**Hand-over after the visit to the university synthesis labs**

They need a bench-top rotary evaporator with its own heating bath and digital readouts, for stripping solvents about six hours a day. Pump and chiller are theirs. Plan on 2,000 a year.

**Glassware and services**
- 1 L flasks on NS 29/32 and 1 L receivers on KS 35/20, each carrying 10 N at most. Hose ports are GL14, for 8 mm hose.
- 230 V, through C14 inlets.

**Running**
- 30 to 180 rpm, vacuum down to 20 mbar, at least 1,000 cm² of cooled surface.
- Feeding and venting during a run.
- Flask axis settable to 40° either side of level.
- Bath: 4 L of water or oil, up to 160 °C. Water must rise 40 K within 15 minutes.

**Handling**
- If a flask foams or the power fails, the operator must get it 40 mm clear of the bath's rim at once. Dip depth is set in steps of 15 mm or finer.
- Some groups use taller baths, so the head must also go 80 mm higher.
- No lifting force above 60 N.

**Place**
- In the working position it has 650 mm of width and 400 mm of depth. Clear height is 1,000 mm in every setting.
- 12 kg at most, dry.
- It must not tip on a 10° slope (IEC 61010-1), fully raised and loaded.

**Cleaning**
- Water, ethanol and acetone must not attack anything that liquid or vapour touches.
- The glass comes off without tools and is autoclaved at 121 °C. Panels get splashed and are wiped with ethanol.

Our works assembles and tests. It has sheet-metal, machining, moulding and coating shops, with outside suppliers for castings, forgings, extrusions, springs, rubber, scientific glass, electronics and catalogue parts.

# The design

**Keeping tall glass over a small base**

The flask, the condenser and the receiver hang on one tilted axis, and all of them must rise together. I set the working angle at 30° below level. The first choice is where the condenser goes. In line with the vapour tube, one with just the 1,000 cm² asked would reach about 300 mm to the left of the pivot. Upright, its axis is only 108 mm left, inside a base edge at 132 mm. I take the upright one.

The base is a die-cast A380 shell with a front arm and a cross arm, its right side curved round the bath. Against tipping I add a 12 mm steel plate in the cross arm: 167 cm² × 1.2 cm × 7.85 g/cm³ is about 1.6 kg, low down. It hangs 4 mm out of the base, between the feet, so that the ribs above it keep their height.

At the working angle the flask's lowest point lies 62.5 mm below the pan's rim, and a guard ring stands 5 mm above that rim. Clearing the ring by 40 mm takes 107.5 mm, and I give the lift 110 mm. A motor lift would stop with the power, so this one is moved by hand. A 60 N gas spring inside the post carries most of the weight. A friction clamp could creep and needs a second hand, so I use a 3 mm stainless rack with holes every 10 mm. The lock pin's 8 mm head sits in a hole. Pressing the handle's button 4 mm moves the head behind the rack, and the 5 mm neck runs in the slot.

The post (52 × 28 mm) and its sleeve are aluminium extrusions with screw ports, so the guides and the top cap screw into their ends. Fully raised, the two guide points are 75 mm apart. With both flasks full, a 70 N head acting 95 mm in front of the post's middle puts 70 × 95 / 75 = 89 N on each. Plain pads at a friction of 0.2 would add 35 N of drag there, so four small ball bearings run as rollers instead.

For taller baths, a 45 × 15 mm aluminium slide in the sleeve's rear chamber raises the head another 100 mm, locked by a thumb screw. Making the main lift 210 mm long would need a much taller post for a setting that is seldom changed.

Tilt needs a joint that holds at any angle. A slit ring, cast in A356, closes on a 50 mm journal. A three-lobed knob on an M6 stem at 2.5 N·m pulls about 2.5 / (0.2 × 0.006) = 2.1 kN. At a friction of 0.15 that gives roughly 2 × 0.15 × 2,100 N × 25 mm = 16 N·m, less what bends the ring. A full flask of about 13 N, centred 197 mm from the pivot, loads it with 2.6 N·m at most. Even if the full receiver's 13 N × 161 mm and the about 10 N × 230 mm of the condenser with coolant pulled the same way, it would be 7 N·m in all, under half of the 16. A tab between two of the block's legs stops the swing at 45° each side of level.

**A turning tube under vacuum**

The vapour tube turns and the condenser stands still, so a seal rubs on glass. An FKM lip is simple, but acetone swells it. I turn a thin lip from graphite-filled PTFE. Air pressure and two garter springs press it on the 22 mm tube, and an FKM O-ring sits behind the PTFE, away from the vapour. At 180 rpm the rubbing speed is π × 22 mm × 3/s = 0.21 m/s. I estimate the drag of seal and bearings at 185 N·mm when new.

A flat 80 N·mm motor coupled directly could not turn that. Through a toothed belt, 14 to 54 teeth, it gives 80 × 54 / 14 = 309 N·mm before losses. The stainless hub runs in two 30 × 42 × 7 bearings at 22 mm centres. With the axis level, the full flask's 13 N acts 222 mm from the rear bearing and loads the front one with 13 × 222 / 22 = 131 N, little against its rating of about 4 kN.

An acetal collet holds the tube and snaps into a groove in the glass. A 60° turn of the lock ring, with its 3 mm pitch, pushes the collet 0.5 mm into the hub's cone. At the groove the glass sees 13 N × 153.5 mm, which is 3.6 MPa; I allow 7 MPa. The groove's sharp corners aren't in that sum, and a notch factor of 7 / 3.6 = 1.9 uses it up: they must be rounded and the stress worked out again. A nut on the lock ring pushes a stuck flask off.

The condenser has two glass helices of 7 mm tube, wound one between the other, round a bulbed centre tube. The helices with their ends give about 980 cm² and the centre tube about 230 cm². The jacket is 68 mm across with 2 mm walls, so full vacuum puts 0.1 × 34 / 2 = 1.7 MPa of compression in it. A stopcock on the vapour axis carries an FEP tube straight into the flask; a quarter turn opens it to feed or vent.

Flasks are blown in moulds. The helices are bent from tube and the other glass is worked on the lathe, with stock left on the tapers for grinding; the condenser's pieces are then fused. The drum round the drive is die-cast, with draft and with stock on its seats. Hub, bearing flange, collet and seal are turned, with seats that belong together cut in one chucking. The large nuts are glass-filled polypropylene, moulded on unscrewing cores.

**Hot oil beside electronics**

The pan is drawn from 1.5 mm aluminium 3003, 209 to 213 mm inside and 147 mm deep, which holds 5.1 L to the brim. Four litres stand about 30 mm below the rim, leaving room for the flask. Heating 4 L by 40 K takes 4 × 4.19 × 40 = 670 kJ. At 1,200 W that is 9.3 minutes without losses; the bare minimum for 15 minutes would be 745 W. An immersed heater collects deposits and is awkward to wipe round, so a ring heater is brazed under the floor.

The Pt1000 probe stands in the liquid. A separate cut-out on the heater opens at 220 °C. Glass-fibre felt wraps the pan and the heater, over a galvanised heat shield. The power board lies in the vented skirt, with its 5 V supply outside the heater's ring. A ring of silicone sponge, moulded by the rubber supplier, covers the pan's rim and grips under its edge; sponge has little heat to give to a finger. The bath's shell and the head's shells are flame-retardant PBT-GF30. Each printed panel lies under a clear film that only the knob's shaft pierces, so splashes stay out of displays and lamps.

Rack, clamp forks, ballast, shield and bath cover are laser-cut, and bent where needed; the ballast's screw holes are counterbored. I buy the bearings, belt, motor, gas spring, heater, power supplies, displays, inlets and screws.

**Building it**

Rack goes on post, and lock pin and handle on sleeve. The sleeve passes over the post, then come button, guides and base. Slide and top cap with the gas spring follow, then the ballast. Bearings and hub go into the flange, and that into the drum with motor and belt. The head closes round the drum's journal. Collet, lock ring, ejector and vapour tube go in from the flask side; seal and condenser from the other. The bath is built separately: heater brazed on, felts and shield fitted, pan into shell, then the cover, and last the guard ring is stretched over the rim. Each set is then tested for earth, insulation, speed, temperature and leakage.

**Against the brief**

- Glass and hose joints: met, with NS 29/32, KS 35/20 and GL14. Mains: met; 1,245 W draws 5.4 A of the inlets' 10 A.
- Speed: the motor must turn at 694 rpm for 180 rpm at the hub. The control software is still to be written, so 30 to 180 rpm is to be tested.
- Six hours a day: the seal then rubs 0.21 × 21,600 = 4.5 km daily; its life is to be tested. 2,000 a year: tooling and assembly time are still to be worked out.
- 20 mbar: the jacket's 1.7 MPa is little beside the 100 MPa such glass may take in compression. The bending beside its fused arms is still to be worked out; leakage is to be tested.
- Cooled surface: met, about 1,200 cm². Feeding and venting: met.
- Tilt: met at 45° each way, but only with lift and slide both fully up. With the slide down, the receiver meets the lift handle 26° from the working angle.
- Bath volume: met at the working angle: of the 1.1 L above the filling, the flask takes 0.5 L and the growth of mineral oil up to 160 °C 0.4 L. At 40° with the slide down the flask takes 0.8 L and hot oil runs over, so the slide must be up. 160 °C and the 15-minute rise: to be tested. Oil takes up about half as much heat as water, so the software, still to be written, must give it half the power, 600 W, and the full 1,200 W only once water has been chosen on the bath's knob.
- Flask clear of the rim: met at the 30° working angle, without power: 47 − 5 = 42 mm above the guard ring. Each degree steeper costs 3 mm, so the drum must get a mark for 30°, which the model lacks. Missed at steeper angles unless the slide is up: 19 − 5 = 14 mm at 40°. With the slide 30 mm up it is 14 + 30 = 44 mm, and the flask still dips 110 − 19 − 30 = 61 mm below the pan's rim. A line on the slide's edges comes out of the top cap at that height, for angles from 30° to 40°. Steps: met, 10 mm. Extra height: met, 100 mm.
- Lifting force: to be tested on the main lift, where I estimate up to 30 N. Missed on the slide with both flasks full, at about 70 N; they have to be emptied first, which leaves an estimated 48 N. The slide must get a gas spring, with its force worked out for full flasks and for a head stripped of its glass, so that it neither drops nor jumps up.
- Space: met, about 555 × 325 mm at work. Height: met, 893 mm at the worst tilt, fully raised.
- Mass: about 11 kg estimated, to be weighed.
- 10° slope: to be tested. With both flasks full, at the worst tilt, I estimate the centre of mass 340 mm up and 70 mm inside the line of the right-hand feet. That tips at arctan(70 / 340) = 11.6°, where an 8 mm ballast plate would tip at 11°. The margin is still thin. The ballast has to be worked out again with what the slide's gas spring and the journal's brake add to the head; the mass limit leaves about 1 kg for all three.
- Solvents: met by choice of glass, fluoropolymers, FFKM gaskets and polypropylene barbs. Glass off without tools: met. Autoclaving: to be tested.
- Splashed and wiped panels: to be tested. Both knobs have a seal; the head's is 1.2 mm thick, as its gap is 1 mm and the bath's only 0.5 mm. Acetone would attack shells of PC-ABS, so the head has the bath's PBT-GF30.

I accept some weak spots, but not those that can hurt someone. The slide has no counterbalance, so the head must be supported before its screw is loosened, and the drum must be held while the tilt knob is loose. The gas spring ends the first; for the second, a brake on the journal must hold the glass at every tilt, also with one flask full and the other off, and its drag has to be worked out. The collet grips with an estimated 240 to 300 N·mm, so a jammed flask may slip before the motor stalls. The pocket on the seal's vapour side has no drain and is emptied when the condenser comes off. Uncovered, the pan's rim would get as hot as the bath. The guard ring covers it; its 5 mm come off the flask's clearance, where the lift can spare 47 − 40 = 7 mm. Whether so low a ring stays cool enough to touch with the bath at 160 °C is to be tested. I expect not: 5 mm of sponge resists about 0.06 m²K/W and the air 0.1, which gives 25 + 135 × 0.1 / 0.16 = 109 °C, where IEC 61010-1 allows plastics 85 °C. The ring must be over twice as thick, and the lift a notch longer.

The model that follows has neither the slide's gas spring nor the journal's brake yet; both must be made, the ballast matched to them, the guard ring thickened and the lift lengthened, the vapour tube's groove rounded, the drum marked for 30°, and the heater's limit for oil written, before release.

design.py (build123d, millimetres) builds the pieces and their assembly, and ends with product, the parts list, where each made piece names the folder of its shop programs. Its other words: bodies: what moves as one, the first standing still; joins: how the copies of a body hold; joints: a tree, each at 0 in the pose drawn; stops: copies that meet at the end of a range; couples: gears, screws, belts and cables; followers: pushed along until they touch; springs: their two ends; cables: drawn only; order: each copy with the way it comes from, and how far; show: about six seconds of the product at work; pushed: stays until it is moved on; bends: pressed aside as the other moves; yearly: how many are made in a year; spec: the ratings, loads, sizes and flows of such a product. Part 1 of 4:

FILE: design.py
"""Rotary evaporator with hand lift, vertical condenser and heating bath."""
from math import acos, asin, atan2, cos, degrees, hypot, radians, sin, sqrt, tan

from build123d import *


# ---- Layout
TILT, TILT_MOST = 30, 45  # the vapour axis below level; its swing each way from level
AXIS_Y, PIVOT_Z = -110, 298
LIFT, EXTEND = 110, 100
FOOT_D, FOOT_H = 20, 10
BATH_X = 189
WALL = 2.5  # moulded shells

# ---- Base
BASE_TOP, BASE_WALL, BASE_DECK = 29, 3, 4
ARM_W, ARM_FRONT, CROSS_W, CROSS_FRONT, CROSS_BACK = 84, -268, 264, -52, 54
BATH_BAY = BATH_X - ARM_W / 2  # the right arm curves round the bath
BASE_FEET = [(-19, -250), (19, -222), (-120, -38), (-112, 39), (112, 39)]
BASE_RIBS = [(-30, -266, 90, 318), (30, -266, 90, 318), (-130, 39, 0, 260), (-130, -38, 0, 160), (-40, -110, 0, 80), (-40, -180, 0, 80)]  # from, heading, length
BALLAST_T, BALLAST_DROP, BALLAST_SCREWS = 12, 4, [(-75, 5), (60, 20)]  # it hangs out of the base by the drop

# ---- Column
COLUMN_W, COLUMN_FRONT, COLUMN_BACK, COLUMN_BACK_W, COLUMN_CHAMFER, COLUMN_WALL = 82, -41, 24, 64, 7, 3
SLEEVE_Z, SLEEVE_TOP, CAP_TOP, COLLAR_TOP = 32.5, 231, 245, 42
CHAMBER_W, CHAMBER_BACK, RIB_W, RIB_BACK = 60, 2, 16, 30
SLEEVE_PORTS = [(-34.5, -31), (34.5, -31), (-27.5, 17), (27.5, 17)]
POST_W, POST_FRONT, POST_BACK, POST_TOP, POST_WALL, POST_FACE = 52, -29, -1, 216, 3, 5.5
POST_PORTS = [(x, y) for x in (-20.5, 20.5) for y in (-23.5, -6.5)]
STRUT_Y, STRUT_D, STRUT_L = -12.5, 15, 180
ROLLER_D, ROLLER_W, ROLLER_X, AXLE_D, AXLE_HOLE, AXLE_L, SIDE_PLAY = 8, 4, 22, 3, 2.9, 10, 0.15  # four ball bearings take the head's overhang
LOW_ROLLERS, TOP_ROLLERS = (POST_FRONT - ROLLER_D / 2, 37), (CHAMBER_BACK - ROLLER_D / 2, POST_TOP + 6)  # y, z: on the post's front, and on the sleeve's web
BUFFER_H, BUFFER_STEM, SHOE_T, SHOE_SCREWS = 3, 5, 3.5, (-14, 14)
SLIDE_W, SLIDE_T, SLIDE_FRONT, SLIDE_Z, SLIDE_TOP = 45, 15, 5.2, SLEEVE_Z + BUFFER_H + SHOE_T, 336
SLIDE_BACK, SLIDE_LOCK_Z, PLAY = SLIDE_FRONT + SLIDE_T, 215, 0.25
STOP_Y, STOP_Z = -15, COLLAR_TOP + LIFT + 3.5
SLIDE_STOP = SLEEVE_TOP - EXTEND - 3.8
SLIDE_MARK = CAP_TOP - 30 + 0.4  # a line that comes out of the top cap when the slide is 30 mm up

# ---- Lift handle and latch
HANDLE_Z, HANDLE_L, HANDLE_D, HANDLE_SCREWS = 76, 132, 31, (-22, 22)
PLATE_W, PLATE_T, PLATE_LOW, PLATE_HIGH = 50, 9, -42, 47
BUTTON_OUT, BUTTON_TRAVEL, SEAT = 7, 4, 112  # SEAT: the wall in the handle that the spring stands on
PIN_D, PIN_NECK, PIN_TIP, SPRING_D, SPRING_WIRE = 8, 5, 5, 9.4, 1
RACK_W, RACK_T, RACK_PITCH, RACK_END = 34, 3, 10, 16
RACK_SCREWS = [(x, z) for x in (-11.5, 11.5) for z in (-9, LIFT + 9)]

# ---- Head (x across, y up from the pivot, z toward the user)
HEAD_W, HEAD_TOP, HEAD_SEAM, HEAD_FACE, PANEL_FACE, PANEL_LOW = 104, 126, 18, 34, 45, 62
HEAD_BACK, HEAD_TAPER = -SLIDE_BACK - WALL, 4
OVERLAY_T, FILM_T, BOARD_T, BOARD_DEPTH, BUSH_HOLE = 0.3, 0.2, 1.6, 9.5, 7.6
RECESS = OVERLAY_T + FILM_T  # an unbroken clear film lies over the overlay, and keeps spills from display, lamps and key
HEAD_PANEL = dict(y=93, overlay=(97, 56), board=(92, 54), digits=4, display=(-14.5, 9), knob=(31, 6),
                  lamps=[(-41, -13), (-31, -13)], key=[(-14, -13)], plugs=dict(supply=(-26, -22), motor=(-4, -22), usb=(20, -22)),
                  screws=[(x, y) for x in (-39.5, 39.5) for y in (-22.5, 23)])
DIGIT_W, DISPLAY_H, KNOB_D, KNOB_H = 12.6, 19, 24, 12
KNURL_D = 5.8  # the encoder's 6 mm knurl, drawn at its mean diameter
WELLS = [(-39.5, 12), (39.5, 12)]
SIDE_HOLE_D, SIDE_HOLE = 3, Pos(HEAD_W / 2, 12, 5) * Rot(0, 90, 0)
BACK_SCREWS, SUPPLY_Y, SUPPLY_EARS, INLET_AT, USB_AT = (-14, 10), 91, (-37, 37), (-13, 56), (30, 56)

# ---- Tilt clamp
JOURNAL_D, JOURNAL_END, JOURNAL_SCREWS = 50, 5.6, [(x, s) for x in (-17, 17) for s in (-8, 8)]
RING_D, RING_BACK, RING_FRONT, EAR_W, EAR_OUT, SLIT = 62, 6, 30, 26, 45, 2
LEG_D, LEG_R, LEG_ANGLE, STOP_T, GROMMET_D = 12, 33, 65, 2.5, 10
STEM_SLANT, STEM_OFF, STEM_D, STEM_SHOULDER, STEM_END = 30, 38, 8, EAR_W / 2 + 1.6, 78
LEGS, BLOCK_LEGS = ([(LEG_R * cos(radians(a - slant)), LEG_R * sin(radians(a - slant))) for a in (LEG_ANGLE, 180 - LEG_ANGLE, 180 + LEG_ANGLE)]
                    for slant in (0, STEM_SLANT))
STAR_AT, STAR_HUB, STAR_R, STAR_SEAM = 60, 26, 39, 85

# ---- Drive (z along the vapour axis from the pivot, toward the flask; y to the rear)
DRUM_D, DRUM_L, DRUM_BACK, DRUM_WALL, COVER_T, SPIGOT_D = 88, 52, 74, 3, 2, 48.05
DRUM_END = DRUM_L / 2
COVER_Z = DRUM_END - COVER_T - 1  # sunk, so that its screws clear the lock ring
COVER_SCREWS = [(0, -36), (-29, 66.5), (29, 66.5)]
FLANGE_SCREWS = [(x, y) for x in (-23, 23) for y in (-23, 23)]
MOTOR_Y, MOTOR_Z, MOTOR_D, MOTOR_L, MOTOR_PCD, MOTOR_LUGS, PLATE_THICK = 47, 6, 43, 22, 22, (-32, 32), 2
TEETH, MOTOR_TEETH, BELT_PITCH, BELT_W, PULLEY_Z, PULLEY_L = 54, 14, 3, 6, 12, 8  # HTD 3M
PULLEY_R, MOTOR_PULLEY_R = (round(n * BELT_PITCH / 6.283 - 0.38, 1) for n in (TEETH, MOTOR_TEETH))
BEARING_BORE, BEARING_D, BEARING_W, BEARINGS = 30, 42, 7, (-29, -7)  # 6806
SEAT_R = BEARING_BORE / 2 + 0.005  # k5
# The tube lies in a long collet, whose four fingers snap into its groove; in 60 degrees the lock ring wedges them shut in the hub's cone
TUBE_D, COLLET_D, COLLET_END, COLLET_SLIT, FINGER_L, HUB_P = 22, 26, 44, 4, 19, 3
GROOVE = [(TUBE_D / 2, 40.6), (10.6, 41.3), (10.6, 43.5)]
# A button under the drum pushes its pin into one of the hub's holes, and holds the hub while lock ring or ejector is turned
CATCH_Z, CATCH_D, CATCH_TRAVEL, CATCH_HOLES, COLLAR_R, CATCH_CLIP, CATCH_FLOOR, CATCH_FACE = 8.25, 4, 3.5, 4, 22, 31.2, 37, 43.4
CATCH_SPRING_D, CATCH_WIRE, CATCH_HEAD = 5.4, 0.5, CATCH_FACE + CATCH_TRAVEL
SEAL_SEAT, SEAL_FACE, WEEP_D, WEEP_Z = -46.8, -48, 3, -31  # what passes the lip drains before the bearing
FLANGE_D, NUT_THREAD, HUB_THREAD, EJECT_THREAD, THREAD_P = 82, 62, 36, 38, 2
LOCK_D, EJECTOR_D, NUT_D, DIMPLE_D = 72, 45, 72, 3
EJECT_TRAVEL, EJECT_OFF = 9, 13  # the ejector frees the flask, and leaves its thread
# Profiles are (r, z); (r, z, R) rounds that corner; (r, z, rm, zm) is an arc through (rm, zm).
FLANGE_OUT = [(23.5, 3.5), (24, 3), (24, -26), (40.5, -26), (FLANGE_D / 2, -26.5), (FLANGE_D / 2, -36.2), (40.2, -37),
              (29.5, -37), (29.5, -41), (NUT_THREAD / 2, -41), (NUT_THREAD / 2, -49.5), (29.5, -51)]
FLANGE_BORE = [(25.1, -51), (25.1, SEAL_SEAT), (23.1, SEAL_SEAT), (23.1, -45.2), (19.5, -45.2), (19.5, -29), (21, -29), (21, 0), (21.6, 0), (21.6, 1.6), (21, 1.6), (21, 3.5)]
HUB_SEATS = [(14.5, -33), (SEAT_R, -32.5), (SEAT_R, -30.6), (14.5, -30.6), (14.5, -29), (SEAT_R, -29), (SEAT_R, -21), (14.9, -21), (14.9, -8), (SEAT_R, -8),
             (SEAT_R, 0), (16.5, 0), (16.5, 4.5), (COLLAR_R, 4.5)]
HUB_NOSE = [(COLLAR_R, PULLEY_Z), (20, PULLEY_Z), (20, 20), (19.4, 20), (19.4, 21.6), (20, 21.6), (20, 22.6), (16, 22.6), (16, 27), (HUB_THREAD / 2, 27), (HUB_THREAD / 2, 38), (16, 40)]
HUB_BORE = [(15, 40), (COLLET_D / 2, 38), (COLLET_D / 2, -20), (11.5, -20), (11.5, -33)]
COLLET_OUT = [(12.95, -19), (12.95, 22), (12.5, 22), (12.5, 37.95), (12.95, 37.95), (15.3, 40.3), (15.3, COLLET_END)]
COLLET_BORE = [(11.05, -19), (11.05, 40.5), *GROOVE[1:], (11.1, COLLET_END)]
CATCH = [(0, COLLAR_R + 0.6), (1.5, COLLAR_R + 0.6), (CATCH_D / 2, COLLAR_R + 1.1), (CATCH_D / 2, CATCH_CLIP), (1.6, CATCH_CLIP), (1.6, CATCH_CLIP + 0.7), (CATCH_D / 2, CATCH_CLIP + 0.7),
         (CATCH_D / 2, CATCH_HEAD), (5, CATCH_HEAD), (5, CATCH_HEAD + 1.5), (4.5, CATCH_HEAD + 2), (0, CATCH_HEAD + 2)]
SEAL = [(11.2, -34), (12.1, -34), (12.1, -35), (11.6, -35), (11.6, -37), (12.1, -37), (12.1, -38.5), (11.6, -38.5), (11.6, -40.5), (12.1, -40.5), (12.1, SEAL_SEAT),
        (24.9, SEAL_SEAT), (24.9, SEAL_FACE), (11.4, SEAL_FACE), (11.2, -43), (TUBE_D / 2 - 0.08, -36)]  # a thin diaphragm, backed by an O-ring; its thin lip is lightly stretched on the tube
LOCK_RING = [(18, 28), (21, 28), (21.2, 41), (32.3, 41), (32.5, 28), (37.5, 28), (37.5, 30), (35, 30), (34.8, 44, 1), (20.7, 44), (20.5, 53), (EJECT_THREAD / 2, 53),
             (EJECT_THREAD / 2, 65), (18, 66), (16.5, 66), (16.2, 47), (13.5, 47), (13.5, COLLET_END), (18, COLLET_END)]
EJECTOR = [(EJECT_THREAD / 2, 53), (21.7, 53), (21.5, 70, 1), (15, 70), (15, 67.5), (EJECT_THREAD / 2, 67.5)]
CAP_NUT = [(NUT_THREAD / 2, -39), (34.7, -39), (34.4, -62, 1.5), (25.3, -62), (25.3, -59.9), (27.2, -58), (NUT_THREAD / 2, -58)]

# ---- Glass on the vapour axis
CONE_D, CONE_L, CONE_Z = 29.2, 32, 77  # NS 29/32
CONE = [(CONE_D / 2, CONE_Z), (CONE_D / 2 - CONE_L / 20, CONE_Z + CONE_L)]
SHANK = [(10.3, -100), (TUBE_D / 2, -97.5), *GROOVE, (12.5, 45.4)]
TUBE_OUT = [*SHANK, (12.5, 73.5), (CONE_D / 2, 74.6), *CONE]
TUBE_BORE = [(8.5, -100), (8.5, 44), (10, 47), (10, 73), (11, 77), (10.6, CONE_Z + CONE_L)]
FLASK_R, FLASK_Z, FLASK_FLARE, GLASS_T = 62, 197, 35, 2


def on_ball(r, z, angle):
    """A point of a ball about (0, z), so many degrees above its equator."""
    return (r * cos(radians(angle)), z + r * sin(radians(angle)))


def pear(r, neck):
    """A pear flask's side: a cone from the neck's radius, and a ball."""
    x, z = on_ball(r, FLASK_Z, -FLASK_FLARE)
    return [(neck, z - (x - neck) / tan(radians(FLASK_FLARE)), 6), (x, z), (0, FLASK_Z + r, *on_ball(r, FLASK_Z, 30))]


FLASK_OUT = [(19, CONE_Z, 1.5), (19, CONE_Z + 4, 1.5), (16.7, CONE_Z + 4), *pear(FLASK_R, 15.6)]
FLASK_BORE = [*CONE, *pear(FLASK_R - GLASS_T, 13.3)]
NECK_RIM = [(24.8, -53), (24.8, SEAL_FACE)]
NECK_OUT = [(29, -120), (29, -102, 8), (21, -82, 8), (21, -54), (23.8, -54), *NECK_RIM]
NECK_BORE = [(27, -121), (27, -102.4, 6), (18.5, -82, 10), (18.5, SEAL_FACE)]
MOUTH_Z, MOUTH_SLANT = -130, 38  # the drip tube is cut aslant, so that its top hoods its mouth
DRIP_TUBE, DRIP_BORE = [(16, -145), (16, -84, 4), (20, -77)], [(14.4, -145), (14.4, -83.6, 5.6), (18.6, -76.2)]
PLUG_D, PLUG_L, PLUG_Z, FEED_Z, PLUG_PORT = 18.8, 38, -228, -208, 4  # NS 19/38
PLUG_CONE = [(PLUG_D / 2, PLUG_Z), (PLUG_D / 2 - PLUG_L / 20, PLUG_Z + PLUG_L)]
COCK_OUT = [(14, PLUG_Z, 1.2), (14, PLUG_Z + 3.5, 1.2), (12, PLUG_Z + 3.5), (10.5, -190), (11.5, -187), (11.5, -150)]
COCK_BORE = [*PLUG_CONE, (9.5, -186), (9.5, -149)]
FEED_BARB = [(4, 9.5), (4, 27), (4.8, 27.5), (4, 31), (4.8, 31.5), (4, 35), (4.5, 36), (4, 38)]
PLUG_OUT = [(0, -243), (4.5, -243), (4.5, -233), (8, -231), (PLUG_D / 2, -229), *PLUG_CONE, (3.05, -186), (3.05, -177), (3.2, -176.8), (2.9, -170)]  # a barb holds the feed tube
PLUG_BORE = [(0, -224), (5.5, -224, 3), (4.8, -192), (1.5, -187), (1.5, -170)]
PLUG_HANDLE, PLUG_HANDLE_Z = [(0, -16), (5.5, -16, 4), (5.5, 16, 4), (0, 16)], -244
FEED_TUBE = (-182, 215, 8, 1)  # from, to, diameter, wall
DRIP_RING = (FEED_TUBE[2] - 0.2, 14, -136, -134)  # throws off what runs down the feed tube

# ---- Condenser and receiver (z from the bench)
CROSSING = -125  # where the vapour axis meets the condenser's
CONDENSER_X = CROSSING * cos(radians(TILT))
JACKET_R, JACKET_TOP, JACKET_SEAM, PORT_Z = 34, 666, 532, 624
BALL_R, BALL_Z, RECEIVER_R, RECEIVER_Z = 17.5, 274, 65.5, 179  # KS 35/20
BALL = [on_ball(BALL_R, BALL_Z, -45), (*on_ball(BALL_R, BALL_Z, 12), *on_ball(BALL_R, BALL_Z, -20))]
BALL_BACK_D = 30  # where the clamp's upper jaw seats on the ball's sloping back
FOOT_OUT = [*BALL, (BALL_BACK_D / 2, BALL_Z + 5.5), (13, BALL_Z + 8, 2), (13, 309, 6), (JACKET_R, 322, 16), (JACKET_R, JACKET_SEAM)]
FOOT_BORE = [(10, BALL[0][1]), (10, 280), (11, 284), (11, 310.1, 8), (JACKET_R - GLASS_T, 323.1, 14), (JACKET_R - GLASS_T, JACKET_SEAM)]
DOME_OUT, DOME_BORE = ([(r, JACKET_SEAM), (r, JACKET_TOP - JACKET_R), (0, JACKET_TOP - JACKET_R + r, *on_ball(r, JACKET_TOP - JACKET_R, 45))]
                       for r in (JACKET_R, JACKET_R - GLASS_T))
CUP = [on_ball(BALL_R, BALL_Z, -3), (*on_ball(BALL_R, BALL_Z, -53), *on_ball(BALL_R, BALL_Z, -30))]
RECEIVER_OUT = [(20.5, CUP[0][1], 0.8), (19.5, 266), (16, BALL_Z - 15.5), (13, BALL_Z - 15.5, 1), (13, 248),
                (*on_ball(RECEIVER_R, RECEIVER_Z, 75), 14.1, 244.4), (0, RECEIVER_Z - RECEIVER_R, RECEIVER_R, RECEIVER_Z)]
RECEIVER_BORE = [*CUP, (11, 248), (*on_ball(RECEIVER_R - GLASS_T, RECEIVER_Z, 75), 12.5, 243.2),
                 (0, RECEIVER_Z - RECEIVER_R + GLASS_T, RECEIVER_R - GLASS_T, RECEIVER_Z)]
GL_D, GL_P, PORT_END = 14, 2.5, 57  # GL14, measured from the condenser's axis
PORT_OUT = [(8, 32.5), (8, 34.5), (6, 37), (6, 45), (GL_D / 2, 46), (GL_D / 2, PORT_END)]
PORT_BORE = [(2.5, 31.6), (2.5, 33), (4.2, 37), (4.2, PORT_END)]
SCREW_CAP = [(GL_D / 2, 45), (10.8, 45), (10.7, 50), (9.5, 50), (9.3, 64, 1), (4.8, 64), (4.8, 61), (6.15, 61), (6.15, 58), (GL_D / 2, 58)]
BARB = [(2.6, 58.6), (6, 58.6), (6, 60.9), (4, 61.05), (4, 81), (4.6, 81.1), (4, 86), (4, 89), (4.6, 89.1), (3.8, 93.8), (2.3, 94)]  # for 8 mm hose; its flange passes the cap's thread
COIL_D, COIL_T, COIL_R, COIL_P, COIL_TURNS, CORE_R = 7, 1, 25, 15.6, 13.25, 8
CURL_R = STRAIGHT = 1.5 * COIL_D  # a straight between bends
REACH = COIL_R - CURL_R
CURL = 90 + 2 * degrees(atan2(STRAIGHT, REACH))  # turns the tube to face the axis
COIL = [(REACH - CORE_R,), (CURL, CURL_R, 10), (STRAIGHT,), (360 * COIL_TURNS, COIL_R, COIL_P), (STRAIGHT,), (CURL, CURL_R, 20), (REACH + 31.8,)]
COIL_START, COIL_RISE = 90 - 2 * CURL - 360 * COIL_TURNS, sum(s[0] * s[2] / 360 for s in COIL if len(s) > 1)
PORT_SPAN = (2 * CURL * COIL[5][2] + (540 - 2 * CURL) * COIL_P) / 360 + 13.5 * COIL_P  # sets the helices half a pitch apart
CORE_HOLE, BULBS = COIL_RISE - PORT_SPAN / 2, 5

# ---- Support rod, strap and clamps
ROD_X, ROD_Y, ROD_D, ROD_Z, ROD_TOP = -76, -59, 10, 279, 554
HOLDER_W, HOLDER_H, HOLDER_END, HOLDER_SCREWS = 20, 16, -12, [(19, ROD_Y - AXIS_Y + y) for y in (-4.5, 4.5)]
GRIP_D, GRIP_BORE, GRIP_Z, GRIP_L = 23, ROD_D - 0.4, 394, 109
STRAP_Z, STRAP_H, STRAP_T, BUCKLE_AT, BUCKLE_HALF, BEAD_AT, BEAD_D, STRETCH = 518, 25, 3, -135, 35, 22, 5, 1
FORK_T, FORK_GAP, FORK_W, FORK_SLOTS, TAIL_W, TAIL_END, LUG_X, LUG_R, JACK_X = 2, 21, 42, (27, 29), 14, -75, -44, 5, -66
FORK_PIVOT, LUG_INSIDE, LUG_HOLE, JACK_HOLE = BALL_Z + 5.5 - FORK_GAP / 2, (8.8, 11), 3.2, 5.4
JACK = [(0, -12.5), (1.5, -12.5), (2, -12), (2, -3.5), (1.5, -3.5), (1.5, -2), (7, -2), (7.5, -1.5), (7.5, 2.5), (7, 3), (2, 3), (2, 10), (1.5, FORK_GAP / 2), (0, FORK_GAP / 2)]
WIRE_D, WIRE_R, WIRE_TURNS, WIRE_LEG = 2, 3.5, 5, 14
CLIP_T, CLIP_W, CLIP_RINGS = 3, 50, [(70.5, 12.6, 10.3), (CONE_Z + 4, 16.8, 14)]  # z, inner radius, half the mouth

# ---- Bath
COVER_THICK, SHELL_TOP, PAN_TOP, PAN_T, PAN_UNDER = 1.5, 195.2, 200, 1.5, 51
SHELL_Z = FOOT_H + COVER_THICK
SHELL_OUT = [(138, SHELL_Z), (137.7, 24, 20), (124, 64, 10), (122.5, SHELL_TOP, 1)]
SHELL_BORE = [(135, SHELL_Z), (134.7, 23.5, 17), (121, 63.5, 13), (119.5, SHELL_TOP - 3, 1)]
SHELL_MOUTH = 113
PAN_INSIDE = [(0, PAN_UNDER + PAN_T), (104.5, PAN_UNDER + PAN_T, 20), (106.5, PAN_TOP, 6), (127, PAN_TOP, 6), (134, 187)]
PAN_R, RIM_EDGE = 130, 193  # the rim's edge is turned blunt
GUARD_R, GUARD_BORE, GUARD_TOP = 135, 108.5, PAN_TOP + 5  # its height comes off the flask's clearance
RIM_GUARD = [(GUARD_BORE, PAN_TOP), (PAN_R - 0.2, PAN_TOP), (PAN_R - 0.2, RIM_EDGE), (PAN_R - 1.5, RIM_EDGE), (PAN_R - 1.5, RIM_EDGE - 2), (PAN_R, RIM_EDGE - 4),
             (GUARD_R, RIM_EDGE - 4), (GUARD_R, GUARD_TOP, 3), (GUARD_BORE, GUARD_TOP, 2)]
CONSOLE_W, CONSOLE_FRONT, CONSOLE_KNEE, CONSOLE_TOP, CONSOLE_LEAN = 118, -151, 27, 91, 16
BATH_PANEL = dict(overlay=(111, 60), board=(102, 54), digits=3, display=(-23, 5), knob=(33, -12),
                  lamps=[(-41, -16), (-24, -16), (-7, -16)], key=[], plugs=dict(power=(3, -22), sensor=(16, -22)),
                  screws=[(x, y) for x in (-46.5, 46.5) for y in (-22.5, 22.5)])
PAD_R, PAD_Z = 138, 29
BATH_FEET = [(128 * cos(radians(a)), 128 * sin(radians(a))) for a in range(45, 360, 90)]
HEATER_R, HEATER_W, HEATER_H, POST_H = 67, 30, 8, 24
SHIELD_R, MAT_R, MAT_T, JACKET_BORE, JACKET_T, JACKET_H = 86, 92, 6, 214, 5, 145  # felt wraps pan and heater, and a bright plate carries it
PAN_POSTS = [(45 * cos(radians(a)), 45 * sin(radians(a))) for a in (30, 150, 270)]
SENSOR_AT, CUTOUT_AT, EARTH_AT, PAN_EARTH_AT, TRIAC_AT = (22, -12), (0, HEATER_R), (-50, 100), (-34, 2), (78, 62)
SENSOR_HOLE = 8.2  # the probe stands in the liquid
POWER_AT, POWER_BOARD, POWER_POST = Pos(-95, 0) * Rot(0, 0, -90), (96, 54), 4.5  # in the skirt, with its supply outside the heater
POWER_SCREWS = [(x, y) for x in (-43, 43) for y in (-22, 22)]
POWER_PLUGS = dict(heater=(-26, 20), mains=(-8, 20), triac=(15, 20), panel=(14, -20))
VENTS = [(x, -85) for x in range(-48, 49, 12)] + [(x, y) for x in range(-113, -76, 12) for y in (-18, 18)]

# ---- Frames
DRIVE = Pos(0, AXIS_Y, PIVOT_Z) * Rot(0, 90 + TILT, 0)
CATCHES = [Pos(0, 0, CATCH_Z) * Rot(0, 0, 360 * k / CATCH_HOLES) * Rot(0, 90, 0) for k in range(CATCH_HOLES)]
WEEP = Pos(0, 0, WEEP_Z) * Rot(0, 90, 0)
DIMPLES = [Rot(0, 0, a) * Pos(NUT_D / 2, 0, -56) * Rot(0, 90, 0) for a in range(0, 360, 90)]
UPRIGHT = Pos(CONDENSER_X, AXIS_Y, 0)
SLANT = UPRIGHT.inverse() * DRIVE  # the vapour axis, as the condenser has it
FACING, BACKWARD, FLIP = Rot(90, 0, 0), Rot(-90, 0, 0), Rot(180, 0, 0)
HEAD = Pos(0, 0, PIVOT_Z) * FACING
BLOCK = HEAD * Rot(0, 0, STEM_SLANT)
STEM = BLOCK * Pos(0, -STEM_OFF, HEAD_SEAM) * Rot(0, 90, 0)
HANDLE = Pos(0, COLUMN_FRONT, HANDLE_Z) * FACING
RACK = Pos(0, POST_FRONT, HANDLE_Z) * FACING
JOURNAL = BLOCK * Rot(0, 0, -STEM_SLANT - TILT - 90)
CLAMP = UPRIGHT * Pos(0, 0, FORK_PIVOT)
BATH = Pos(BATH_X, AXIS_Y, 0)
CONSOLE = Pos(0, CONSOLE_FRONT + (CONSOLE_TOP - CONSOLE_KNEE) / 2 * tan(radians(CONSOLE_LEAN)), (CONSOLE_TOP + CONSOLE_KNEE) / 2) * Rot(90 - CONSOLE_LEAN, 0, 0)
SWITCH_PAD, INLET_PAD = (Rot(0, 0, a) * Pos(PAD_R, 0, PAD_Z) * Rot(0, 89, 0) * Rot(0, 0, 90) for a in (0, 90))
CUT_OUTS = [(SWITCH_PAD * Rot(1, 0, 0), (19.2, 13)), (INLET_PAD * Rot(1, 0, 0), (31.2, 27.6))]
PANELS = [(HEAD * Pos(0, HEAD_PANEL["y"], PANEL_FACE), HEAD_PANEL), (BATH * CONSOLE, BATH_PANEL)]
PORTS = [UPRIGHT * Pos(0, 0, PORT_Z) * Rot(0, -90, 0), UPRIGHT * Pos(0, 0, PORT_Z) * BACKWARD, UPRIGHT * Pos(0, 0, PORT_Z - PORT_SPAN) * BACKWARD]
CUT, KEEP = Mode.SUBTRACT, Mode.INTERSECT


def spans(points):
    """A profile as lines (a, b) and arcs (a, middle, b), with its corners rounded."""
    out, last = [], None
    for k, p in enumerate(points):
        here = Vector(*p[:2])
        if len(p) == 3:
            a, b = ((Vector(*points[i % len(points)][:2]) - here).normalized() for i in (k - 1, k + 1))
            half = acos(a.dot(b)) / 2
            start, end = here + a * (p[2] / tan(half)), here + b * (p[2] / tan(half))
            out += [(last, start)] * (last is not None) + [(start, here + (a + b).normalized() * (p[2] / sin(half) - p[2]), end)]
            last = end
        else:
            out += [(last, Vector(*p[2:]), here) if len(p) == 4 else (last, here)] * (last is not None)
            last = here
    return [s for s in out if (s[0] - s[-1]).length > 1e-6]


def outline(points):
    runs = spans(points)
    runs += [(runs[-1][-1], runs[0][0])] * ((runs[-1][-1] - runs[0][0]).length > 1e-6)
    face = Face(Wire([Edge.make_line(*s) if len(s) == 2 else Edge.make_three_point_arc(*s) for s in runs]))
    return face if face.normal_at().Z > 0 else -face


def mirrored(half):
    """A whole outline from its right half."""
    return half + [(-p[0], *p[1:]) for p in half[::-1]]


def beside(profile, t):
    """The profile moved t to its right; its rounded corners keep their centres."""
    points = [Vector(*p[:2]) for p in profile]
    normals = [(b - a).normalized().cross(Vector(0, 0, 1)) for a, b in zip(points, points[1:])]
    pairs = zip([normals[0], *normals], [*normals, normals[-1]])
    return [(*tuple(v + (a + b) * t / (1 + a.dot(b)))[:2], *(r + (t if a.cross(b).Z > 0 else -t) for r in p[2:])) for p, v, (a, b) in zip(profile, points, pairs)]


def box(w, h, r=0, x=0, y=0):
    return [(x + i * w / 2, y + j * h / 2, *[r] * (r > 0)) for i, j in ((1, -1), (1, 1), (-1, 1), (-1, -1))]


def filled(profile):
    """A profile closed along the axis."""
    return [(0, profile[0][1])] * (profile[0][0] > 0) + profile + [(0, profile[-1][1])] * (profile[-1][0] > 0)


def turn(profile, mode=Mode.ADD, at=Location()):
    """Revolves a closed profile about z."""
    return add(at * Solid.revolve(FACING * outline(profile), 360, Axis.Z), mode=mode)


def pad(points, z0, z1, draft=0, mode=Mode.ADD, at=Location()):
    """Extrudes an outline from z0 to z1; it narrows on its way by the draft."""
    face = Pos(0, 0, z0) * outline(points)
    solid = Solid.extrude_taper(face if z1 > z0 else -face, (0, 0, z1 - z0), draft) if draft else Solid.extrude(face, (0, 0, z1 - z0))
    return add(at * solid, mode=mode)


def rounds(places, d, z0, z1, draft=0, mode=Mode.ADD, at=Location()):
    """Bosses or holes from z0 to z1, d across at z0."""
    with Locations(*[at * Pos(*p) for p in places]):
        turn(filled([(d / 2, z0), (d / 2 - abs(z1 - z0) * tan(radians(draft)), z1)]), mode)


def sunk(places, d, at=Location()):
    """Countersinks for ISO 10642 screws, into the face z = 0 from above."""
    with Locations(*[at * Pos(*p) for p in places]):
        turn(filled([(1.12 * d, 0), (d / 2, -0.62 * d)]), CUT)


def blind(d, depth, at):
    """A hole that ends in the drill's point, into the face z = 0 from above."""
    turn([(0, 0), (d / 2, 0), (d / 2, -depth), (0, -depth - 0.3 * d)], CUT, at)


def ribs(count, r, width, z0, z1):
    """Grip ribs that stand out to r at z0, with draft toward z1."""
    with PolarLocations(r - 1.2, count):
        pad(box(2.4, width), z0, z1, 0.6)


def turned(profile):
    with BuildPart() as piece:
        turn(profile)
    return piece.part


def tube(bore, d, z0, z1):
    return turned([(bore / 2, z0), (d / 2, z0), (d / 2, z1), (bore / 2, z1)])


# ================================================================ Stand
def base_outline(inset=0):
    arm, cross, bay = ARM_W / 2 - inset, CROSS_W / 2 - inset, BATH_BAY + inset
    end = degrees(acos((cross - BATH_X) / bay))
    on_bay = lambda a: (BATH_X + bay * cos(radians(a)), AXIS_Y + bay * sin(radians(a)))
    r = 6 - inset
    return [(-arm, ARM_FRONT + inset, r), (arm, ARM_FRONT + inset, r), on_bay(180), (*on_bay(end), *on_bay(150)), (cross, CROSS_BACK - inset, r),
            (-cross, CROSS_BACK - inset, r), (-cross, CROSS_FRONT + inset, r), (-arm, CROSS_FRONT + inset, 20 + inset)]


def ballast_outline(grow=0):
    left, right, front, back = -100 - grow, 100 + grow, -46 - grow, 48 + grow
    return [(left, front, 3), (42 + grow / 2, front, 3), (right, 22 - grow / 2, 3), (right, back, 3), (left, back, 3)]


def make_ballast():
    with BuildPart() as plate:
        pad(ballast_outline(), 0, BALLAST_T)
        rounds(BALLAST_SCREWS, 6, 0, BALLAST_T, mode=CUT)
        rounds(BALLAST_SCREWS, 10, 0, BALLAST_DROP, mode=CUT)  # for the screws' heads
        rounds([(0, STRUT_Y)], 12, 0, BALLAST_T, mode=CUT)
    return plate.part


def make_base():
    deck = BASE_TOP - BASE_DECK
    with BuildPart() as base:
        pad(base_outline(), FOOT_H, BASE_TOP, 2)
        fillet(base.edges().group_by(Axis.Z)[-1], 2)
        rounds(POST_PORTS, 5.5, BASE_TOP, deck, -4, CUT)
        rounds([(0, STRUT_Y)], 6.4, BASE_TOP, deck, -4, CUT)
        with BuildPart(mode=CUT) as room:
            pad(base_outline(BASE_WALL), FOOT_H, deck, 2.5)
            fillet(room.edges().group_by(Axis.Z)[-1], 1.5)
        for x, y, angle, length in BASE_RIBS:
            section = mirrored([(1.1, FOOT_H + 2, 0.5), (1.7, deck - 0.8, 1.5), (3, deck + 0.5)])
            pad(section, 0, length, at=Pos(x, y) * Rot(0, 0, angle) * Location(Plane.YZ))
        with Locations(*BASE_FEET, *BALLAST_SCREWS):
            turn(filled([(5.2, FOOT_H), (5.8, deck - 0.8, 1.5), (7.1, deck + 0.5)]))
        pad(ballast_outline(1), FOOT_H, FOOT_H + BALLAST_T - BALLAST_DROP, 2, CUT)
        rounds(BASE_FEET, 3.9, FOOT_H, deck - 2, 1, CUT)
        rounds(BALLAST_SCREWS, 3.8, FOOT_H + BALLAST_T - BALLAST_DROP, deck + 2, 1, CUT)
    return base.part


POST_OUTLINE = mirrored([(5, POST_FRONT + 5.5, 1), (5, POST_FRONT, 0.5), (POST_W / 2, POST_FRONT, 1), (POST_W / 2, POST_BACK, 1)])
POST_ROOM = mirrored([(7.5, POST_FRONT + 8, 1), (7.5, POST_FRONT + POST_FACE, 1), (16, POST_FRONT + POST_FACE, 1), (16, -19.5, 2), (POST_W / 2 - POST_FACE, -19.5, 1),
                      (POST_W / 2 - POST_FACE, -10.5, 1), (16, -10.5, 2), (16, POST_BACK - POST_WALL, 1)])


def make_post():
    with BuildPart() as post:
        pad(POST_OUTLINE, BASE_TOP, POST_TOP)
        pad(POST_ROOM, BASE_TOP, POST_TOP, mode=CUT)
        rounds(POST_PORTS, 4.2, BASE_TOP, POST_TOP, mode=CUT)
        rounds(POST_PORTS, 5, BASE_TOP, BASE_TOP + 16, mode=CUT)
        rounds(POST_PORTS[::2], 5, POST_TOP - 16, POST_TOP, mode=CUT)
        rounds(RACK_SCREWS, 4, -POST_FACE, 0, mode=CUT, at=RACK)
        rounds([(-STOP_Z, STOP_Y)], 4, -POST_W, POST_W, mode=CUT, at=Rot(0, 90, 0))
    return post.part


def make_rack():
    with BuildPart() as rack:
        with BuildSketch():
            with Locations((0, LIFT / 2)):
                RectangleRounded(RACK_W, LIFT + 2 * RACK_END, 2)
                with Locations((0, RACK_END)):  # open at the top, where the lock pin goes in
                    Rectangle(PIN_NECK + 0.8, LIFT + 2 * RACK_END, mode=CUT)
                with GridLocations(0, RACK_PITCH, 1, LIFT // RACK_PITCH + 1):
                    Circle(PIN_D / 2 + 0.2, mode=CUT)
            with Locations(*RACK_SCREWS):
                Circle(4.5 / 2, mode=CUT)
        extrude(amount=RACK_T)
    return rack.part


def column(inset=0, rib=True):
    w, c, front, back = COLUMN_W / 2 - inset, COLUMN_CHAMFER - 0.6 * inset, COLUMN_FRONT + inset, COLUMN_BACK - inset
    return mirrored([(w - c, front, 1), (w, front + c, 1), (COLUMN_BACK_W / 2 - inset, back, 2)] + [(RIB_W / 2, back, 1), (RIB_W / 2, RIB_BACK, 1)] * rib)


SLEEVE_ROOM = mirrored([(CHAMBER_W / 2, COLUMN_FRONT + COLUMN_WALL, 0.5), (CHAMBER_W / 2, -26, 1), (36.7, -26, 1), (32.4, CHAMBER_BACK, 1), (5, CHAMBER_BACK, 0.5),
                        (5, SLIDE_FRONT - PLAY, 0.5), (SLIDE_W / 2 + PLAY, SLIDE_FRONT - PLAY, 0.4), (SLIDE_W / 2 + PLAY, SLIDE_BACK + PLAY, 0.4)])


def make_sleeve():
    screws = [(0, y) for y in HANDLE_SCREWS]
    with BuildPart() as sleeve:
        pad(column(), SLEEVE_Z, SLEEVE_TOP)
        pad(SLEEVE_ROOM, SLEEVE_Z, SLEEVE_TOP, mode=CUT)
        rounds(SLEEVE_PORTS, 3.3, SLEEVE_Z, SLEEVE_TOP, mode=CUT)
        rounds(SLEEVE_PORTS, 4, SLEEVE_Z, SLEEVE_Z + 14, mode=CUT)
        rounds(SLEEVE_PORTS, 4, SLEEVE_TOP - 14, SLEEVE_TOP, mode=CUT)
        rounds([(0, 0)], PIN_D + 0.2, -COLUMN_WALL, 0, mode=CUT, at=HANDLE)
        rounds(screws, 3.9, -COLUMN_WALL, 0, mode=CUT, at=HANDLE)
        rounds([(0, -HANDLE_Z - y) for y in HANDLE_SCREWS], 9, SLIDE_BACK, RIB_BACK, mode=CUT, at=BACKWARD)  # for the driver
        rounds([(0, -SLIDE_LOCK_Z)], 6, SLIDE_BACK, RIB_BACK, mode=CUT, at=BACKWARD)
    return sleeve.part


POST_Y, POST_D, RACK_NOTCH = (POST_FRONT + POST_BACK) / 2, POST_BACK - POST_FRONT, box(RACK_W + 1, 12, 1, 0, POST_FRONT)
SLIDE_Y = SLIDE_FRONT + SLIDE_T / 2


def axles(y, z):
    """A pair of rollers; z points outward along each axle."""
    return [Pos(side * ROLLER_X, y, z) * Rot(0, side * 90, 0) for side in (-1, 1)]


def roller_seats(rollers, y, z0, z1, drilled):
    """Slots about y, which widen from z0 to z1, and holes for the axles."""
    for side, at in zip((-1, 1), axles(*rollers)):
        pad(box(ROLLER_W + 0.3, 12, 0.5, side * ROLLER_X, y), z0, z1, -0.5, CUT)
        if drilled:
            blind(AXLE_HOLE, 15, at * Pos(0, 0, 9))


def make_bottom_guide(drilled=True):
    with BuildPart() as guide:
        pad(column(), SLEEVE_Z, BASE_TOP, 3)
        pad(box(POST_W + 5.4, POST_D + 5.4, 1, 0, POST_Y), SLEEVE_Z, COLLAR_TOP, 1)
        for side in (-1, 1):
            pad(box(10.4, 9, 0.5, side * 22.7, LOW_ROLLERS[0] - 0.2), SLEEVE_Z, COLLAR_TOP, 1)
        pad(box(POST_W + 2 * SIDE_PLAY, POST_D + 2 * PLAY, 0.6, 0, POST_Y), COLLAR_TOP, BASE_TOP, -0.5, CUT)
        roller_seats(LOW_ROLLERS, LOW_ROLLERS[0] + 1, SLEEVE_Z, COLLAR_TOP, drilled)
        rounds([(0, SLIDE_Y)], BUFFER_STEM, SLEEVE_Z, BASE_TOP, mode=CUT)
        pad(RACK_NOTCH, COLLAR_TOP, BASE_TOP, -3, CUT)
        rounds(SLEEVE_PORTS, 4.5, BASE_TOP, SLEEVE_Z, mode=CUT)
        sunk([(x, -y) for x, y in SLEEVE_PORTS], 4, Pos(0, 0, BASE_TOP) * FLIP)
    return guide.part


GUIDE_TOP = POST_TOP + 11


def chamber(inset):
    front = COLUMN_FRONT + COLUMN_WALL
    return box(CHAMBER_W - 2 * (inset - PLAY + SIDE_PLAY), CHAMBER_BACK - front - 2 * inset, 2, 0, (CHAMBER_BACK + front) / 2)


def make_top_guide(drilled=True):
    with BuildPart() as guide:
        pad(chamber(PLAY), GUIDE_TOP, POST_TOP, 0.5)
        pad(chamber(PLAY + WALL), GUIDE_TOP, POST_TOP + 3, 1, CUT)
        for side in (-1, 1):
            pad(box(12, 9.5, 1, side * (ROLLER_X + 0.5), TOP_ROLLERS[0] - 2.25), GUIDE_TOP, POST_TOP + 2, -1)
        roller_seats(TOP_ROLLERS, TOP_ROLLERS[0] + 1.5, POST_TOP + 1.5, GUIDE_TOP, drilled)
        rounds(POST_PORTS[::2], 5.5, POST_TOP, POST_TOP + 3, mode=CUT)
        rounds([(0, STRUT_Y)], STRUT_D + 2, POST_TOP, POST_TOP + 3, mode=CUT)
    return guide.part


EARTH = Pos(0, SLIDE_Y, SLIDE_TOP) * Rot(0, 0, 180)


def make_top_cap():
    under, back = CAP_TOP - 3, SLIDE_FRONT - 3
    with BuildPart() as cap:
        pad(column(1, False)[:2] + [(COLUMN_BACK_W / 2, COLUMN_BACK, 2), (-COLUMN_BACK_W / 2, COLUMN_BACK, 2)] + column(1, False)[-2:], SLEEVE_TOP, CAP_TOP, 2)
        fillet(cap.edges().group_by(Axis.Z)[-1], 0.8)
        pad(mirrored([(33, -37, 1), (33, -35.2, 0.6), (30, -33, 1), (30, -26.5, 1), (35.5, -26.5, 1), (32, back, 1)]), SLEEVE_TOP, under, 1, CUT)
        rounds([(0, STRUT_Y)], 12, under, SLEEVE_TOP, 1)
        pad(box(2, 41, 0, 0, -17.5), under, SLEEVE_TOP + 1, 1)
        rounds([(0, STRUT_Y)], 6, SLEEVE_TOP, under, mode=CUT)
        for side in (-1, 1):
            pad(box(4.4, 7, 1, side * 27.5, 8), SLEEVE_TOP, under, 1, CUT)
        pad(box(SLIDE_W + PLAY, SLIDE_T + PLAY, 0.4, 0, SLIDE_Y), CAP_TOP, SLEEVE_TOP, -0.5, CUT)
        rounds(SLEEVE_PORTS, 4.5, CAP_TOP, SLEEVE_TOP, -0.5, CUT)
        sunk(SLEEVE_PORTS, 4, Pos(0, 0, CAP_TOP))
    return cap.part


SHOE = Pos(0, SLIDE_Y, SLIDE_Z - SHOE_T)


def make_slide_shoe():
    """With the top cap, it keeps the slide off the sleeve's metal"""
    with BuildPart() as shoe:
        pad(box(SLIDE_W + PLAY, SLIDE_T + PLAY, 0.8), SHOE_T, 0, 0.5)
        rounds([(x, 0) for x in SHOE_SCREWS], 4.5, 0, SHOE_T, mode=CUT)
        sunk([(x, 0) for x in SHOE_SCREWS], 4, FLIP)
    return shoe.part


def make_slide():
    with BuildPart() as slide:
        pad(box(SLIDE_W, SLIDE_T, 0.5, 0, SLIDE_Y), SLIDE_Z, SLIDE_TOP)
        rounds([(0, y) for y in (SLIDE_STOP - PIVOT_Z, *BACK_SCREWS)], 4, -SLIDE_BACK, -SLIDE_FRONT, mode=CUT, at=HEAD)
        rounds([(x, 0) for x in SHOE_SCREWS], 4, SHOE_T, SHOE_T + 11, mode=CUT, at=SHOE)
        rounds([(0, 0)], 4, 0, -10, mode=CUT, at=EARTH)
        rounds(LEGS, 5.5, -SLIDE_BACK, -SLIDE_FRONT, mode=CUT, at=HEAD)
        for side in (-1, 1):
            pad(box(0.6, 0.8, 0, side * SLIDE_W / 2, SLIDE_MARK - PIVOT_Z), -SLIDE_BACK, -SLIDE_FRONT, mode=CUT, at=HEAD)
        sunk([(x, -y) for x, y in LEGS], 5, HEAD * Pos(0, 0, -SLIDE_BACK) * FLIP)
    return slide.part


def egg(inset):
    """The grip's section, inset all round: round below, with a ridge on top."""
    r = HANDLE_D / 2 - inset
    top = 7 - inset
    lean = degrees(asin((r - top) / 10))
    a, b = on_ball(r, 0, lean), on_ball(top, 10, lean)
    return [a, b, (-b[0], b[1], 0, 10 + top), (-a[0], a[1]), (*a, 0, -r)]


def shield(inset):
    w, low, high = PLATE_W / 2 - inset, PLATE_LOW + inset, PLATE_HIGH - inset
    return [(-w, low, 9 - inset), (w, low, 9 - inset), (w, high - 5, 7 - inset), (0, high + 1, 55), (-w, high - 5, 7 - inset)]


GRIP_DRAFT = 0.7
GRIP_LOSS = HANDLE_L * tan(radians(GRIP_DRAFT))


def make_handle():
    screws = [(0, y) for y in HANDLE_SCREWS]
    with BuildPart() as handle:
        pad(shield(0), 0, PLATE_T + 3, 4)
        fillet(handle.edges().group_by(Axis.Z)[-1], 2.5)
        pad(egg(0), 0, HANDLE_L, GRIP_DRAFT)
        pad(egg(-2.5), PLATE_T, PLATE_T + 7, 12)
        pad(shield(3), 0, PLATE_T, 2, CUT)
        rounds(screws, 7.6, PLATE_T, 0, 1)
        pad(egg(3), 0, SEAT - 3, GRIP_DRAFT, CUT)
        pad(egg(GRIP_LOSS + 1.8), HANDLE_L, SEAT, 0.5, CUT)
        rounds([(0, 0)], PIN_TIP + 0.4, SEAT - 3, SEAT, mode=CUT)
        rounds(screws, 2.9, 0, PLATE_T + 1.5, 0.5, CUT)
    return handle.part


BUTTON_TOP = HANDLE_L + BUTTON_OUT
BUTTON_BOSS, BUTTON_INSET = BUTTON_TOP - 12, GRIP_LOSS + 2.2


def make_button():
    with BuildPart() as button:
        pad(egg(BUTTON_INSET), SEAT + BUTTON_TRAVEL, BUTTON_TOP, 0.5)
        fillet(button.edges().group_by(Axis.Z)[-1], 1.5)
        pad(egg(BUTTON_INSET + 1.8), SEAT + BUTTON_TRAVEL, BUTTON_TOP - 2, 0.5, CUT)
        rounds([(0, 0)], 11, BUTTON_TOP - 2, BUTTON_BOSS, 0.5)
        rounds([(0, 0)], PIN_TIP + 0.8, BUTTON_BOSS, BUTTON_BOSS + 2.6, 10, CUT)
        rounds([(0, 0)], PIN_TIP - 0.09, BUTTON_BOSS, BUTTON_TOP - 2, mode=CUT)  # the pin's diamond knurl bites in here
    return button.part


PIN_HEAD = COLUMN_FRONT - POST_FRONT + RACK_T  # the rack's front, as the handle has it
LOCK_PIN = [(0, PIN_HEAD - 3.5), (3.5, PIN_HEAD - 3.5), (PIN_D / 2, PIN_HEAD - 3), (PIN_D / 2, PIN_HEAD - 0.5), (3, PIN_HEAD + 0.5), (PIN_NECK / 2, PIN_HEAD + 0.5), (PIN_NECK / 2, PIN_HEAD + 5),
            (PIN_D / 2, PIN_HEAD + 5), (PIN_D / 2, SEAT - 3), (PIN_TIP / 2, SEAT - 3), (PIN_TIP / 2, BUTTON_TOP - 2.5), (2, BUTTON_TOP - 2), (0, BUTTON_TOP - 2)]


def make_lock_pin():
    return turned(LOCK_PIN)


def make_button_spring():
    return tube(SPRING_D - 2 * SPRING_WIRE, SPRING_D, 0, BUTTON_BOSS - SEAT)

# ================================================================ Head
def make_pivot_block(cast=False):
    """Its slit points to -y and the stem lies along x."""
    with BuildPart() as block:
        for end, ear in ((RING_BACK, HEAD_SEAM - 7.5), (RING_FRONT, HEAD_SEAM + 7.5)):
            rounds([(0, 0)], RING_D, HEAD_SEAM, end, 2)
            pad(box(EAR_W + 1.4, 22, 2, 0, 11 - EAR_OUT), HEAD_SEAM, ear, 2)
        rounds(BLOCK_LEGS, LEG_D, HEAD_SEAM, -SLIDE_FRONT - 0.5 * cast, 1.5)
        rounds(BLOCK_LEGS, LEG_D, HEAD_SEAM, HEAD_SEAM + 2, 20)
        if cast:
            for end in (-SLIDE_FRONT - 1, RING_FRONT):
                rounds([(0, 0)], JOURNAL_D - 2.8, HEAD_SEAM, end, -1.5, CUT)
            return block.part
        rounds([(0, 0)], JOURNAL_D, -SLIDE_FRONT, RING_FRONT, mode=CUT)
        rounds(BLOCK_LEGS, 5, -SLIDE_FRONT, 9, mode=CUT)
        pad(box(SLIT, 30, 0, 0, -35), 0, RING_FRONT, mode=CUT)
        for d, start, end in ((13, EAR_W / 2, EAR_W), (6.6, 0, EAR_W), (6, -EAR_W, 0)):
            rounds([(-HEAD_SEAM, -STEM_OFF)], d, start, end, mode=CUT, at=Rot(0, 90, 0))
    return block.part


JOURNAL_PROFILE = [(8, JOURNAL_END), (JOURNAL_D / 2 - 0.55, JOURNAL_END), (JOURNAL_D / 2 - 0.05, JOURNAL_END + 0.5), (JOURNAL_D / 2 - 0.05, RING_FRONT + 0.4),
                   (27, RING_FRONT + 0.4), (27, -AXIS_Y - DRUM_BACK), (8, -AXIS_Y - DRUM_BACK)]


def make_journal():
    with BuildPart() as journal:
        turn(JOURNAL_PROFILE)
        rounds(JOURNAL_SCREWS, 4.5, 0, 40, mode=CUT)
    return journal.part


def make_stop_plate():
    """Keeps the journal in; its tab swings between two legs of the pivot block."""
    leg = LEG_D / 2 - (HEAD_SEAM - JOURNAL_END) * tan(radians(1.5))
    half = LEG_ANGLE - TILT_MOST - degrees(asin(leg / LEG_R))
    with BuildPart() as plate:
        with BuildSketch():
            Circle(JOURNAL_D / 2 + 2)
            add(outline([(0, 0), on_ball(34, 0, -90 - half), (*on_ball(34, 0, -90 + half), 0, -34)]))
            Circle(GROMMET_D / 2, mode=CUT)
            with Locations(*JOURNAL_SCREWS):
                Circle(4.5 / 2, mode=CUT)
        extrude(amount=STOP_T)
    return plate.part


STEM_PROFILE = [(0, -14), (2.3, -14), (3, -13.3), (3, 8), (2.3, 8), (2.3, 10), (3, 10), (3, STEM_SHOULDER), (STEM_D / 2, STEM_SHOULDER),
                (STEM_D / 2, STEM_END - 0.5), (3.5, STEM_END), (0, STEM_END)]


def make_stem():
    return turned(STEM_PROFILE)


def make_star_knob():
    seam = STAR_SEAM
    with BuildPart() as knob:
        with PolarLocations(0, 3, start_angle=-90):
            for end in (seam - 13, seam + 4):
                pad([(0, -11), (STAR_R, -4, 3), (STAR_R, 4, 3), (0, 11)], seam, end, 1)
        turn([(0, seam - 13), (12, seam - 13), (STAR_R + 1, seam - 3, 2.5), (STAR_R + 1, seam + 4, 2.5), (12, seam + 1), (0, seam + 1)], KEEP)
        turn([(0, STAR_AT), (STAR_HUB / 2 - 0.5, STAR_AT, 1), (STAR_HUB / 2, seam), (12, seam + 3, 2), (0, seam + 4)])
        turn(filled([(STEM_D / 2, STAR_AT), *STEM_PROFILE[-3:]]), CUT)
    return knob.part


def head_outline(inset=0):
    r, top = HEAD_W / 2 - inset, HEAD_TOP - inset
    return [(r, 0), (r, top, 7 - inset), (-r, top, 7 - inset), (-r, 0), (r, 0, 0, -r)]


def window(panel):
    return panel["digits"] * DIGIT_W + 0.8, DISPLAY_H + 0.8


def panel_rounds(panel):
    return [(places, d) for places, d in (([panel["knob"]], BUSH_HOLE), (panel["lamps"], 4), (panel["key"], 6)) if places]


def panel_holes(panel, at, lean=0):
    """The openings for display, knob, lamps and key, in the face z = 0; in a leaning wall they run level, and are wider for it."""
    extra, level = 3.4 * tan(radians(lean)), Pos(0, 0, -1.5) * Rot(lean, 0, 0)
    pad(box(window(panel)[0], window(panel)[1] + extra, 0.5), 6, -6, mode=CUT, at=at * Pos(*panel["display"]) * level)
    for places, d in panel_rounds(panel) + [(panel["screws"], 3.2)] * bool(lean):
        for place in places:
            rounds([(0, 0)], d + extra, 4, -4, mode=CUT, at=at * Pos(*place) * level)


def recess(panel):
    return box(*(size + 0.6 for size in panel["overlay"]), 2.3)


HEAD_BOSSES = [(x, y + HEAD_PANEL["y"]) for x, y in HEAD_PANEL["screws"]]
STEM_NOTCH = HEAD.inverse() * STEM


def head_body(inset):
    """The front shell's outside, or its room."""
    low, high = HEAD_FACE - inset, PANEL_FACE - inset
    side = [(-60, 0), (-60, low), (PANEL_LOW - 9 + inset, low), (PANEL_LOW + inset / 2, high - 5), (PANEL_LOW + 0.3 + inset, high), (130, high), (130, 0)]
    with BuildPart() as body:
        pad(head_outline(inset), HEAD_SEAM, high, 1)
        pad(side, -60, 60, mode=KEEP, at=Location(Plane.YZ))
        if not inset:
            fillet(body.faces().sort_by(Axis.Z)[-1].edges(), 1.5)
    return body.part
